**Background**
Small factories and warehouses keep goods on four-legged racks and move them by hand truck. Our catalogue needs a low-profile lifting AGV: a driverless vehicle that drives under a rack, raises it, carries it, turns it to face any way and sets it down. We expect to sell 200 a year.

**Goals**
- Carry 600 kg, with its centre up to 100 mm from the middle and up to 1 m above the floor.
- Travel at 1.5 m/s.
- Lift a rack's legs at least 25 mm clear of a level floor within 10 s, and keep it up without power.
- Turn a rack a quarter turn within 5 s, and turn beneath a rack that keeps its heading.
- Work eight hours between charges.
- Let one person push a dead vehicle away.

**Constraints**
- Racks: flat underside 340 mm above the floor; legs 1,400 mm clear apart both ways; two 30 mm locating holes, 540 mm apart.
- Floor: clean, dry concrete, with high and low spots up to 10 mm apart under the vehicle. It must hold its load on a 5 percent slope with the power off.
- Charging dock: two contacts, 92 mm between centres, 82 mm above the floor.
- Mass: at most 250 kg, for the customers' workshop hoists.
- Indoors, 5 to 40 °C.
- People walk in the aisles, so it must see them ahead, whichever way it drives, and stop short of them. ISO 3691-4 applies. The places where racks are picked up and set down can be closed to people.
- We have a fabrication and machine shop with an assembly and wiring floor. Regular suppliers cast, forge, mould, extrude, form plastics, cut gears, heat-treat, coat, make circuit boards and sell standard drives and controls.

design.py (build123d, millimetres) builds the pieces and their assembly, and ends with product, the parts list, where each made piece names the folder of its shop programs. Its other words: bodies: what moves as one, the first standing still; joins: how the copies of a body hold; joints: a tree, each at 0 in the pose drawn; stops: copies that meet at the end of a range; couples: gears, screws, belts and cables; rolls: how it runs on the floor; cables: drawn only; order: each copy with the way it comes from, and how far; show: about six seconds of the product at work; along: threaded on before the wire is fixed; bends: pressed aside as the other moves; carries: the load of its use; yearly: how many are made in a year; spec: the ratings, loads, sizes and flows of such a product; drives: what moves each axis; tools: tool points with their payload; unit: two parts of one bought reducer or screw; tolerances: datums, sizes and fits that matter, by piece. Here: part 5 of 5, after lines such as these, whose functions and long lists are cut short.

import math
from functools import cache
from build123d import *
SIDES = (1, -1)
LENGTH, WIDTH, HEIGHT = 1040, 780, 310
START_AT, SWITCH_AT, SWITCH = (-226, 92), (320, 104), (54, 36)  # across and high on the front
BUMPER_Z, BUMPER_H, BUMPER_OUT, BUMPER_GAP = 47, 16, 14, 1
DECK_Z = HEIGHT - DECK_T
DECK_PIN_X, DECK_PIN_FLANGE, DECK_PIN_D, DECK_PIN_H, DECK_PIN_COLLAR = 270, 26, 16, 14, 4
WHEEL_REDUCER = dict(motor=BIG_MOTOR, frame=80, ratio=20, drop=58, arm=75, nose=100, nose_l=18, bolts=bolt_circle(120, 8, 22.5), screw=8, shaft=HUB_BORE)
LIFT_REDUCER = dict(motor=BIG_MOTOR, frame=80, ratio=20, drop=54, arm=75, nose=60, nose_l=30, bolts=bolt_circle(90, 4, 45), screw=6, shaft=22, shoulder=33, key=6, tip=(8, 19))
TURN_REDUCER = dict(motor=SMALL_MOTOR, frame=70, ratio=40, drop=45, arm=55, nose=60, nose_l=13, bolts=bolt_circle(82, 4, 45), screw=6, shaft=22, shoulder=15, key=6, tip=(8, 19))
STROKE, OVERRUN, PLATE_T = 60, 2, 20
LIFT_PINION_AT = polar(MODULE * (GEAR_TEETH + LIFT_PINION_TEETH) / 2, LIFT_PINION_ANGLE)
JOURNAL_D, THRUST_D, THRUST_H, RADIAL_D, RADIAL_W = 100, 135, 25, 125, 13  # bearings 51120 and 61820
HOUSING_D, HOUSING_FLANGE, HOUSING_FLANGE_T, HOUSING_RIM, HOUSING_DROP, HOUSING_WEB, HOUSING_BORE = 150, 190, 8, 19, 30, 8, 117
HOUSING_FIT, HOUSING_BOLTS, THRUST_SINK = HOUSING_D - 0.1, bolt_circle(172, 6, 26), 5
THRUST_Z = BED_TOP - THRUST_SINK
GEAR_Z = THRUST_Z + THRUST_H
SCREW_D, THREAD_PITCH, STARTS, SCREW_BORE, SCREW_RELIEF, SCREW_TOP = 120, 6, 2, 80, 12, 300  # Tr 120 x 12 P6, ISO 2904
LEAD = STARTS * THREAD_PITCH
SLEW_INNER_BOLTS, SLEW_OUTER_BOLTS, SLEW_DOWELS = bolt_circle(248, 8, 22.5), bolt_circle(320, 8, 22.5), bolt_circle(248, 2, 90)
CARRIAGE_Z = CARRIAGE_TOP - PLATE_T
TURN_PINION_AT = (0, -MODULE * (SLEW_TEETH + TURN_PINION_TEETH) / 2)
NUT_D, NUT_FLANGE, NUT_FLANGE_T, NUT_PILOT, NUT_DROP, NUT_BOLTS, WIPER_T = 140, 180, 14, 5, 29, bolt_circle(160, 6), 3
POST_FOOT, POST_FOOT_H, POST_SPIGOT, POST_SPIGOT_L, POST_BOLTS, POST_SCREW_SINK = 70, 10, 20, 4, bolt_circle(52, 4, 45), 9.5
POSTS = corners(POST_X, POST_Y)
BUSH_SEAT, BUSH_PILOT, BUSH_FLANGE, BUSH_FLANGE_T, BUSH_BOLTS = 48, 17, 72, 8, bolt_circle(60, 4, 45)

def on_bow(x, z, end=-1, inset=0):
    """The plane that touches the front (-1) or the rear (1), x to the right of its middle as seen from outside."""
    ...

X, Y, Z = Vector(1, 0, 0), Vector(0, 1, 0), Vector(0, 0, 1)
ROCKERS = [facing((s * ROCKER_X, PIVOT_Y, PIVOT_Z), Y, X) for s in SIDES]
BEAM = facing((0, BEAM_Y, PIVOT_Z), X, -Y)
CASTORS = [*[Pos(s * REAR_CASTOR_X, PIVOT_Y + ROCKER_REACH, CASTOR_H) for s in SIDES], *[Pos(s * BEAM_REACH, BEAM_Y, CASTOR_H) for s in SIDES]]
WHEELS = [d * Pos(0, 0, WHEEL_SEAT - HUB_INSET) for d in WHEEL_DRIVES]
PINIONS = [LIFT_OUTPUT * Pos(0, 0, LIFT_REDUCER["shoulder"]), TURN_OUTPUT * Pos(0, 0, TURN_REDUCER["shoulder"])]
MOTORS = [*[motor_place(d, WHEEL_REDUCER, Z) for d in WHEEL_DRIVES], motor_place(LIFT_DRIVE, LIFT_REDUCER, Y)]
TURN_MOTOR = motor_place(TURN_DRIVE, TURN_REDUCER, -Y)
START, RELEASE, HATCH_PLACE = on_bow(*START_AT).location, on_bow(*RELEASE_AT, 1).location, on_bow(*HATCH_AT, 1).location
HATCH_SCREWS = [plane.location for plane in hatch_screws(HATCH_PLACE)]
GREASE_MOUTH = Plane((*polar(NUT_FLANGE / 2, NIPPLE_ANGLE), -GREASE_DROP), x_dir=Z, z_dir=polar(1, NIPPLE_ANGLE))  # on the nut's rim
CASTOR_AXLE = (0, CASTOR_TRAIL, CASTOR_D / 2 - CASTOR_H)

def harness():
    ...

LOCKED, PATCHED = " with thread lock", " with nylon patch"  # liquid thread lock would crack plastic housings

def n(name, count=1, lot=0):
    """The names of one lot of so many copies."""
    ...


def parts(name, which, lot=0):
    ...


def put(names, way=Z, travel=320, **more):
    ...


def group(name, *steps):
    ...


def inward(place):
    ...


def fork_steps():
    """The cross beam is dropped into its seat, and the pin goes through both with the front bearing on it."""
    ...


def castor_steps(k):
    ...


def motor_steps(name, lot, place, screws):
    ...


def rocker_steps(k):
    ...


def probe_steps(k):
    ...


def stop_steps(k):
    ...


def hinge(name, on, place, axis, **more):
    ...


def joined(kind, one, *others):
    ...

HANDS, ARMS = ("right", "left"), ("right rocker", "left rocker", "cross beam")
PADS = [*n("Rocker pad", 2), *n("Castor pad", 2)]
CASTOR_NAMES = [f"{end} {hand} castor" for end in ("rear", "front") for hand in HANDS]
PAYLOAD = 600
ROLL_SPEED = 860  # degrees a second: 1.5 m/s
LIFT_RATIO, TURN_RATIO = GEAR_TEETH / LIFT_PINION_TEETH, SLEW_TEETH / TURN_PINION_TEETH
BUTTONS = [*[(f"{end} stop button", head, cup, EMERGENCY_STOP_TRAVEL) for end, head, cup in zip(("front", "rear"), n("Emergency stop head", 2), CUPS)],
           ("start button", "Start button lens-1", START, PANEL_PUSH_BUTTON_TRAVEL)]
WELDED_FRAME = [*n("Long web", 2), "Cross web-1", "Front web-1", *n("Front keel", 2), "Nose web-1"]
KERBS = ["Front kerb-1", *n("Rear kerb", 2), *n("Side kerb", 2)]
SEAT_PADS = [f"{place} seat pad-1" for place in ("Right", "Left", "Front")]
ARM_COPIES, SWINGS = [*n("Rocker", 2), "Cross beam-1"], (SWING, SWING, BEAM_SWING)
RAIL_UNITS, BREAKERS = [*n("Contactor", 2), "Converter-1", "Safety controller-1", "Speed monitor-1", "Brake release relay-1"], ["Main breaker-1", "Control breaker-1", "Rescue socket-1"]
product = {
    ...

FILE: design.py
    "joins": [
        # MIG fillet welds in a fixture; the kerbs are stitched along their inner edges only
        *joined("weld", "Base plate-1", *WELDED_FRAME, *KERBS, *SEAT_PADS),
        *joined("weld", "Bed frame-1", *WELDED_FRAME[:-1]),
        *joined("weld", "Cross web-1", *n("Long web", 2), *SEAT_PADS[:2]),
        *[[pad, web, "weld"] for pad, web in zip(SEAT_PADS, n("Long web", 2))],
        *[join for web in ("Front web-1", "Nose web-1") for join in joined("weld", web, *n("Long web", 2), *n("Front keel", 2))],
        *joined("weld", "Front seat pad-1", *n("Front keel", 2), "Nose web-1"),
        *[[pad, arm, "weld"] for pad, arm in zip(PADS, [*n("Rocker", 2), "Cross beam-1", "Cross beam-1"])],
        # TIG stitch welds from inside, dressed; spot welds on channels, tabs and feet
        *joined("weld", "Shell wall-1", *n("Light channel", 2), *parts("Front slot", "floor,roof"), *parts("Rear slot", "floor,roof"), *n("Button cup", 2), *n("Cover tab", 8), *n("Shell foot", 4)),
        *joined("weld", "Front slot back-1", *parts("Front slot", "floor,roof")),
        *joined("weld", "Rear slot back-1", *parts("Rear slot", "floor,roof")),
        ["Depth camera bracket-1", "Front slot roof-1", "weld"],
        # Nuts and board standoffs are self-clinching: the sheet flows into their undercuts
        *[[nut, tab, "press"] for nut, tab in zip(n("Clinch nut", 10), [*n("Cover tab", 8), "Shell wall-1", "Shell wall-1"])],
        *joined("press", "Control tray-1", *n("Board standoff", 4)),
        *joined("press", "Carriage-1", *n("Dowel", 2)),
        *[[dowel, pad, "press"] for k, pad in enumerate(SEAT_PADS) for dowel in n("Seat dowel", 2, k)],
        *[[liner, bush, "press"] for liner, bush in zip(n("Bush liner", 8), 2 * n("Guide bush", 4))],
        # The infrared-clear window, the contact edges and the light strips stick on elastic foam tape, which is not drawn
        *joined("glue", "Shell wall-1", "Window-1", *n("End bumper", 2), *n("Side bumper", 2)),
        *joined("glue", "Light channel-1", "LED light strip-1", "LED light strip-4"),
        *joined("glue", "Light channel-2", "LED light strip-2", "LED light strip-3"),
        ["Wiper-1", "Lift nut-1", "glue"],
        ["Cap window-1", "Screw cap-1", "glue"],
        ["Power switch-1", "Shell wall-1", "snap"],
        # The circlips are sprung into their grooves with pliers
        ["Screw circlip-1", "Lift screw-1", "snap"],
        *[[clip, seat, "snap"] for clip, seat in zip(n("Seat circlip", 4), [*n("Pivot seat", 2), *2 * n("Fork seat")])],
        ["Thrust bearing housing washer-1", "Bearing housing-1", "rests"],  # the screw and its load hold it on its seat
        *[[tread, hub, "overmould"] for tread, hub in zip(n("Wheel tread", 2), n("Wheel hub", 2))],
        *joined("snap", "Top-hat rail-1", *RAIL_UNITS),
        *joined("snap", "Breaker rail-1", *BREAKERS),
        *joined("clamp", "Top-hat rail-1", *n("Rail end clamp", 2)),
        *joined("clamp", "Breaker rail-1", *n("Rail end clamp", 2, 1)),
    ],
    "joints": [
        # Rockers and cross beam are the passive suspension: the floor moves them, through a wheel at each end
        *[hinge(arm, "frame", place, axis, range=[-swing, swing], holds_by="load") for arm, place, axis, swing in zip(ARMS, [*ROCKERS, BEAM], (X, X, Y), SWINGS)],
        *[hinge(f"{hand} wheel", ARMS[k], WHEELS[k], X) for k, hand in enumerate(HANDS)],
        *[hinge(f"{hand} rotor", ARMS[k], MOTORS[k], Y) for k, hand in enumerate(HANDS)],
        *[hinge(f"{name} swivel", ARMS[min(k, 2)], CASTORS[k], Z) for k, name in enumerate(CASTOR_NAMES)],
        *[hinge(f"{name} wheel", f"{name} swivel", CASTORS[k] * Pos(CASTOR_AXLE), X) for k, name in enumerate(CASTOR_NAMES)],
        {"name": "lift", "type": "slide", "on": "frame", "moves": "carriage", "at": [0, 0, CARRIAGE_Z], "axis": list(Z), "range": [0, STROKE]},
        hinge("lift screw", "frame", Pos(0, 0, GEAR_Z), Z),
        hinge("thrust balls", "frame", Pos(0, 0, THRUST_Z), Z),
        hinge("lift pinion", "frame", PINIONS[0], Z),
        hinge("lift rotor", "frame", MOTORS[2], X),
        hinge("turntable", "carriage", Pos(0, 0, DECK_Z), Z),
        hinge("turn pinion", "carriage", PINIONS[1], Z),
        hinge("turn rotor", "carriage", TURN_MOTOR, X),
        *[{"name": name, "type": "slide", "on": "frame", "moves": name, "at": list(place.position), "axis": list(inward(place)), "range": [0, travel]} for name, _, place, travel in BUTTONS],
        hinge("brake release", "frame", RELEASE, inward(RELEASE), range=[0, 90]),
    ],
    "stops": [
        *[{"joint": joint, "at": s * swing, "between": [arm, pad]} for joint, arm, pad, swing in zip(ARMS, ARM_COPIES, SEAT_PADS, SWINGS) for s in SIDES],
    ],
    "bends": [[buffer, arm] for k, arm in enumerate(ARM_COPIES) for buffer in n("Rubber buffer", 2, k)],
    "couples": [
        *[{"follows": f"{hand} rotor", "drive": f"{hand} wheel", "ratio": SIDES[k] * WHEEL_REDUCER["ratio"], "between": parts("Wheel reducer", "input,output", k), "unit": True} for k, hand in enumerate(HANDS)],
        {"follows": "lift screw", "drive": "lift", "ratio": -360 / LEAD, "starts": STARTS, "between": ["Lift screw-1", "Lift nut-1"]},
        {"follows": "lift pinion", "drive": "lift screw", "ratio": -LIFT_RATIO, "between": ["Lift pinion-1", "Lift gear-1"]},
        {"follows": "lift rotor", "drive": "lift pinion", "ratio": LIFT_REDUCER["ratio"], "between": parts("Lift reducer", "input,output"), "unit": True},
        {"follows": "turn pinion", "drive": "turntable", "ratio": -TURN_RATIO, "between": ["Turn pinion-1", "Slewing bearing outer ring-1"]},
        {"follows": "turn rotor", "drive": "turn pinion", "ratio": TURN_REDUCER["ratio"], "between": parts("Turn reducer", "input,output"), "unit": True},
    ],
    "drives": [
        # The spring brakes are matched to grip and tipping, not to the motors: 1.8 N m gives 380 N a wheel, stops the laden vehicle at 1.1 m/s2 and holds it on a slope of 8 percent
        *[{"joint": f"{hand} wheel", "by": parts("Servo motor", "stator,rotor", k), "rated": 45, "peak": 120, "speed": ROLL_SPEED, "brake": True} for k, hand in enumerate(HANDS)],
        # 2.39 N m x 60 x 0.91 = 130 N m at the screw, which takes 11.1 N m a kN at a friction of 0.15; the driver limits the peak.
        # With a lead angle of 1.9 degrees the thread locks itself, so the lift is driven down too
        {"joint": "lift", "by": parts("Servo motor", "stator,rotor", 2), "rated": 11000, "peak": 16000, "speed": 10, "brake": True},
        {"joint": "turntable", "by": parts("Turn motor", "stator,rotor"), "rated": 250, "peak": 450, "speed": 60, "brake": True},
    ],
    "tools": [{"on": "Deck-1", "at": [0, 0, HEIGHT], "payload_kg": PAYLOAD}],
    "rolls": {"along": list(-Y), "wheels": [*[[f"{hand} wheel", f"Wheel tread-{k + 1}"] for k, hand in enumerate(HANDS)],
                                            *[[f"{name} wheel", f"Castor wheel-{k + 1}"] for k, name in enumerate(CASTOR_NAMES)]]},
    "tolerances": {
        "Lift bed": {"general": "ISO 2768-mK", "datums": [[0, 100, PLATE_T], [HOUSING_D / 2, 0, PLATE_T / 2]],
                     "features": [{"at": [HOUSING_D / 2, 0, PLATE_T / 2], "size": "H7"}, {"at": [*LIFT_PINION_AT, PLATE_T / 2], "size": "H7", "position": 0.05},
                                  *[{"at": [x, y, PLATE_T - POST_SPIGOT_L / 2], "d": POST_SPIGOT, "size": "H7", "position": 0.05} for x, y in POSTS]]},
        "Bearing housing": {"general": "ISO 2768-mK", "datums": [[HOUSING_FLANGE / 2 - 2, 0, 0], [HOUSING_FIT / 2, 0, -PLATE_T / 2]],
                            "features": [{"at": [HOUSING_FIT / 2, 0, -PLATE_T / 2], "size": "h7"}, {"at": [RADIAL_D / 2, 0, -PLATE_T], "size": "H7", "position": 0.03}]},
        "Carriage": {"general": "ISO 2768-mK", "datums": [[0, 100, 0], [NUT_D / 2, 0, PLATE_T / 2]],
                     "features": [*[{"at": [x, y, PLATE_T - 5], "size": "H7", "position": 0.05} for x, y in (*SLEW_DOWELS, TURN_PINION_AT)],
                                  *[{"at": [x, y, PLATE_T / 2], "d": BUSH_SEAT, "size": "H7", "position": 0.05} for x, y in POSTS]]},
    },
    # The payload's centre lies within 100 of the deck's middle, and at most 1 m above the floor.
    "carries": [{"on": ["Deck-1"], "newtons": round(9.81 * PAYLOAD)}],
    # Rails
    #   48 V, 40 A from the battery through the 50 A breaker; 6 mm2 red and black. The power switch wakes the battery's own contactor.
    #     through both contactors: four servo drivers (20 A, 60 A peak; together limited to 40 A) and the braking resistor
    #     ahead of the contactors, through the 10 A control breaker: the converter
    #     the battery's charge port: the dock contacts, which are dead until the battery closes the charging relay
    #   24 V, 10 A from the converter (grey), of which 6 A are drawn: safety controller with speed monitor and scanners, computer, I/O board,
    #     and the drivers' logic (16 W) and brake outputs (42 W), so that the drivers keep their positions through a stop
    #   48 V over Ethernet (IEEE 802.3af), 11 W, from the computer's switch: the two code cameras and the radio
    #   24 V, 3 A from a hand-carried battery in the rescue socket behind the hatch: the brake release relay and the two wheel brakes only
    #   3.3 V, 0.5 A on the I/O board
    # Loads and inputs
    #   left wheel, right wheel, lift, turn motors: drivers 1 to 4; orange carries the phases, and the 24 V brake of lift and turntable; green the encoder
    #   wheel brakes (brown): the brake outputs of drivers 1 and 2, through the release relay's closed contacts
    #   both wheels' sin/cos tracks (green, on from drivers 1 and 2): speed monitor, which picks the scanners' fields by speed and direction:
    #     the full 1.9 m from 0.9 m/s up, and below that long enough for a stop at 0.3 m/s2, since it can't tell a slope
    #   three scanners (yellow); through the shell connector two stop buttons, start button, the key's NC contact and four contact edges, each edge
    #     on a pair and an 8.2 kOhm input of its own: safety controller
    #   two code cameras, depth camera, radio, safety controller: computer (blue)
    #   lift low, lift high and home switches (black), left and right lights and speaker (grey): I/O board
    #   CAN (purple): computer, I/O board, drivers, battery
    # Stops (IEC 61800-5-2 SS1; yellow, two channels, from driver to driver)
    #   scanner or contact edge: the motors brake at 0.8 m/s2, or at 0.3 down a 5 percent slope, where the speed is held to 0.9 m/s;
    #     at standstill, after 3.3 s, or as soon as the speed monitor sees no slowing, safe torque off, and the brakes close.
    #     From 1.5 m/s that takes 1.41 m, and the scanners' field is 1.9 m long; the vehicle pulls away at 0.5 m/s2
    #   stop button: the same, and then both contactors drop
    #   brake release key: its NO contact pulls the release relay, which takes the two wheel brakes off their drivers and puts them on 24 V, from the converter
    #     or the rescue socket, so that the vehicle can be pushed; the key's NC contact and the relay's mirror contact keep safe torque off on
    #   the gap under the deck closes to 10, and the scanners don't see the flanks: lift, turntable and turns on the spot are enabled only in transfer zones
    #     that are closed to people (ISO 3691-4), with the sounder on
    # Cable ties, the edge trim in the cable ways and the potting of the lead holes in the wall are not drawn
    "cables": harness(),
    "order": [
        {"put": ["Base plate-1"]},
        put("Cross web-1"), put(n("Long web", 2)), put("Front web-1"), put(SEAT_PADS), put(n("Front keel", 2)), put("Nose web-1"), put("Bed frame-1"), put(KERBS),
        put(n("Seat dowel", 6)), put(n("Rubber buffer", 6)),
        *rocker_steps(0), *rocker_steps(1),
        fork_steps()[0],
        group("cross beam", ["Cross beam-1"], put(PADS[2:], -Z, 60), *fork_steps()[1:], *castor_steps(2), *castor_steps(3)),
        put("@cross beam"), put(n("Seat screw" + LOCKED, 4, 2)),
        put(n("Wheel guard", 2)), put(n("Guard screw" + LOCKED, 4)),
        put(n("Scanner bracket", 3)), put("Charging relay-1"), put(n("Relay screw" + PATCHED, 2)), put("Braking resistor-1"), put("Speaker-1"), put(n("Speaker screw" + PATCHED, 4)),
        group("charger", ["Charging block-1", *n("Charging contact", 2)]), put("@charger"), put(n("Floor screw" + LOCKED, 10)),
        put(n("Laser scanner", 3)), put(n("Scanner screw" + PATCHED, 4), Y, 25), put(n("Scanner screw" + PATCHED, 2, 2), -Y, 25),
        group("screw", ["Lift screw-1"], put("Gear key-1", X, 30), put("Lift gear-1", -Z, 100), put(parts("Thrust bearing", "shaft washer,balls,housing washer"), -Z, 80)),
        group("nut", ["Lift nut-1"], put("Wiper-1", -Z, 20), put(n("Grease plug" + LOCKED), GREASE_MOUTH.z_dir, 20)),
        *[group(f"bush {k + 1}", n("Guide bush", 1, k), put(n("Bush liner", 1, k), -Z, 80), put(n("Bush liner", 1, k + 4), -Z, 40)) for k in range(4)],
        group("carriage", ["Carriage-1"], put(n("Dowel", 2), Z, 40), put("Grease nipple-1", Z, 20), *[put(f"@bush {k + 1}", -Z, 40) for k in range(4)], put(n("Bush screw" + LOCKED, 16), -Z, 90),
              put(parts("Turn reducer", "case,input,output"), -Z, 110), put(n("Turn reducer screw" + LOCKED, 4), Z, 70), *probe_steps(2),
              put("Turn pinion key-1", Plane(PINIONS[1]).x_dir, 12), put("Turn pinion-1", Z, 40), put("Turn pinion washer-1", Z, 20), put(n("Turn pinion screw" + LOCKED), Z, 30)),
        group("cap", ["Screw cap-1"], put("Cap window-1", Z, 20)),
        # The lift is built on the bench, and goes in and out as one unit, on two M8 eyes in the slewing ring
        group("lift", ["Lift bed-1"], put("Bearing housing-1", Z, 60), put(n("Housing screw" + LOCKED, 6), Z, 60),
              put(parts("Lift reducer", "case,input,output"), -Z, 80), put(n("Lift reducer screw" + LOCKED, 4), Z, 80),
              put(n("Guide post", 4), Z, 150), put(n("Post screw" + LOCKED, 16), -Z, 130),  # tightened to 25 N m
              *motor_steps("Servo motor", 2, MOTORS[2], n("Motor screw" + LOCKED, 4, 2)),
              put("@screw", Z, 100), put(parts("Screw bearing", "outer ring,inner ring"), -Z, 110), put("Screw circlip-1", -Z, 100),
              put("Lift pinion key-1", Plane(PINIONS[0]).x_dir, 12), put("Lift pinion-1", Z, 130), put("Lift pinion washer-1", Z, 110), put(n("Lift pinion screw" + LOCKED), Z, 120),
              put("@nut", Z, 96, lead=LEAD, at=[0, 0, CARRIAGE_Z]), put("@carriage"), put("@cap"), put(n("Nut screw" + LOCKED, 6)), put(n("Stop rod", 2), -Z, 260),
              put(parts("Slewing bearing", "inner ring,balls,seal,outer ring")), put(n("Ring screw" + LOCKED, 8)), put("Pinion guard-1"), put(n("Pinion guard screw" + LOCKED, 2))),
        put("@lift"), put(n("Bed screw" + LOCKED, 8)), *motor_steps("Turn motor", 0, TURN_MOTOR, n("Turn motor screw" + LOCKED, 4)),
        group("left tray", ["Harness tray-2"], put("Shell connector socket-1", -X, 30), put(n("Connector screw" + LOCKED, 2), X, 30)),
        *[{"put": [tray], "path": [[0, 0, 32], [s * 26, 0, 0], [0, 0, 140]]} for tray, s in zip(("Harness tray-1", "@left tray"), SIDES)], put(n("Harness tray screw" + LOCKED, 4)),
        group("limit switches", ["Limit bracket-1"], *probe_steps(0), *probe_steps(1)),
        group("mast", ["Camera mast-1"], put(n("Code camera", 2), -Y, 60), put(n("Camera screw" + LOCKED, 4), Y, 70)),
        group("belly", ["Belly plate-1"], put("@limit switches", Z, 40), put(n("Floor screw" + LOCKED, 2, 5), Z, 120), put("@mast", Z, 40), put(n("Mast screw" + LOCKED, 2), Z, 240)),
        put("@belly", -Z, 240), put(n("Belly screw" + LOCKED, 10), -Z, 30),
        group("drivers", ["Equipment plate-1"], put(n("Servo driver", 4), X, 30), put(n("Driver screw" + LOCKED, 8), X, 110)),
        group("switchgear", ["Equipment plate-2"], put("Top-hat rail-1", -X, 30), put(n("Rail screw" + LOCKED, 2), -X, 30),
              *[put(name, -X, 30) for name in RAIL_UNITS], put("Rail end clamp-1", Y, 30), put("Rail end clamp-2", -Y, 30)),
        put("@drivers"), put(n("Plate screw" + LOCKED, 4), -X, 30), put("@switchgear"), put(n("Plate screw" + LOCKED, 4, 1), X, 30),
        put("Battery-1"), put(n("Battery retainer", 2)), put(n("Battery screw" + LOCKED, 2)), put(n("Retainer screw" + LOCKED, 2), -X, 30), put(n("Retainer screw" + LOCKED, 2, 1), X, 30),
        group("breakers", ["Breaker bracket-1"], put("Breaker rail-1", Y, 30), put(n("Rail screw" + LOCKED, 2, 1), Y, 30), *[put(name, Y, 30) for name in BREAKERS],
              put("Rail end clamp-3", X, 30), put("Rail end clamp-4", -X, 30)),
        put(n("Standoff", 4)),
        group("controls", ["Control tray-1"], put(n("Board standoff", 4), -Z, 20), put("IO board-1", Z, 20), put(n("Board screw" + PATCHED, 4), Z, 20),
              put(["Navigation computer-1", "Radio-1"], Z, 30), put(n("Unit screw" + PATCHED, 6), Z, 120)),
        put("@controls"), put(n("Tray screw" + LOCKED, 4)),
        *[group(f"{end.lower()} slot", [f"{end} slot floor-1"], put(f"{end} slot back-1", Z, 40), put(f"{end} slot roof-1", Z, 40)) for end in ("Front", "Rear")],
        *[group(f"tab {k + 1}", n("Cover tab", 1, k), put(n("Clinch nut", 1, k), -Z, 50)) for k in range(8)],
        group("shell", ["Shell wall-1"], *[put(n("Clinch nut", 1, 8 + k), inward(place), 30) for k, place in enumerate(HATCH_SCREWS)],
              put("@front slot"), put("@rear slot", -Z, 130), put("Depth camera bracket-1"), put(n("Light channel", 2)),
              put("Button cup-1", -Z, 120), put("Button cup-2"), put(n("Shell foot", 4), -Z, 60), *[put(f"@tab {k + 1}", Z, 60) for k in range(8)],
              {"put": ["Window-1"], "path": [[0, 20, 0], [120, 0, 0], [0, 0, 120]]}, put("Depth camera-1", X, 120), put(n("Depth camera screw" + LOCKED, 2), Y, 90),
              *stop_steps(0), *stop_steps(1), put(parts("Start button", "body,lens"), -inward(START), 60), put("Start button nut-1", inward(START), 50),
              put("Power switch-1", -inward(on_bow(*SWITCH_AT).location), 50),
              put(parts("Brake release", "head,lock"), -inward(RELEASE), 40), put("Brake release nut-1", inward(RELEASE), 40), put("Brake release contacts-1", inward(RELEASE), 40),
              *[put(name, Vector(x, y).normalized(), 60) for name, (x, y) in zip(n("LED light strip", 4), ((1, -1), (-1, 1), (-1, -1), (1, 1)))],
              *[put(n(kind, 1, k), SIDES[k] * way, 80) for kind, way in (("End bumper", -Y), ("Side bumper", X)) for k in (0, 1)]),
        put("@shell"), put(n("Shell screw" + LOCKED, 4)), put("Shell connector plug-1", Z, 14), put("@breakers"), put(n("Breaker bracket screw" + LOCKED, 2), X, 30),
        put("Hatch lid-1", Y, 30), *[put(n("Hatch screw" + PATCHED, 1, k), -inward(place), 30) for k, place in enumerate(HATCH_SCREWS)],
        put("Top cover-1", Z, 60), put(n("Cover washer", 8), Z, 40), put(n("Cover screw" + PATCHED, 8), Z, 40),  # tightened to 1.5 N m, which the plastic bears
        group("deck", ["Deck-1"], put(n("Deck pin", 2), Z, 30), put("Home target screw with thread lock-1", -Z, 30)), put("@deck", Z, 40), put(n("Deck screw" + LOCKED, 8), Z, 50),
    ],
    "show": [
        {"light": True, "seconds": 0.3},
        {"move": {"roll": 400}, "seconds": 1.2},
        {"move": {"lift": STROKE}, "seconds": 1.5},
        {"move": {"turntable": 180}, "seconds": 2},
        {"move": {"roll": 900}, "seconds": 1.3},
        {"move": {"lift": 0}, "seconds": 1.2},
    ],
    "spec": {"size": [WIDTH + 2 * BUMPER_OUT, LENGTH + 2 * BUMPER_OUT, HEIGHT + DECK_PIN_H], "grams": 200000, "volts": 48, "watts": 220, "run_hours": 8},
}
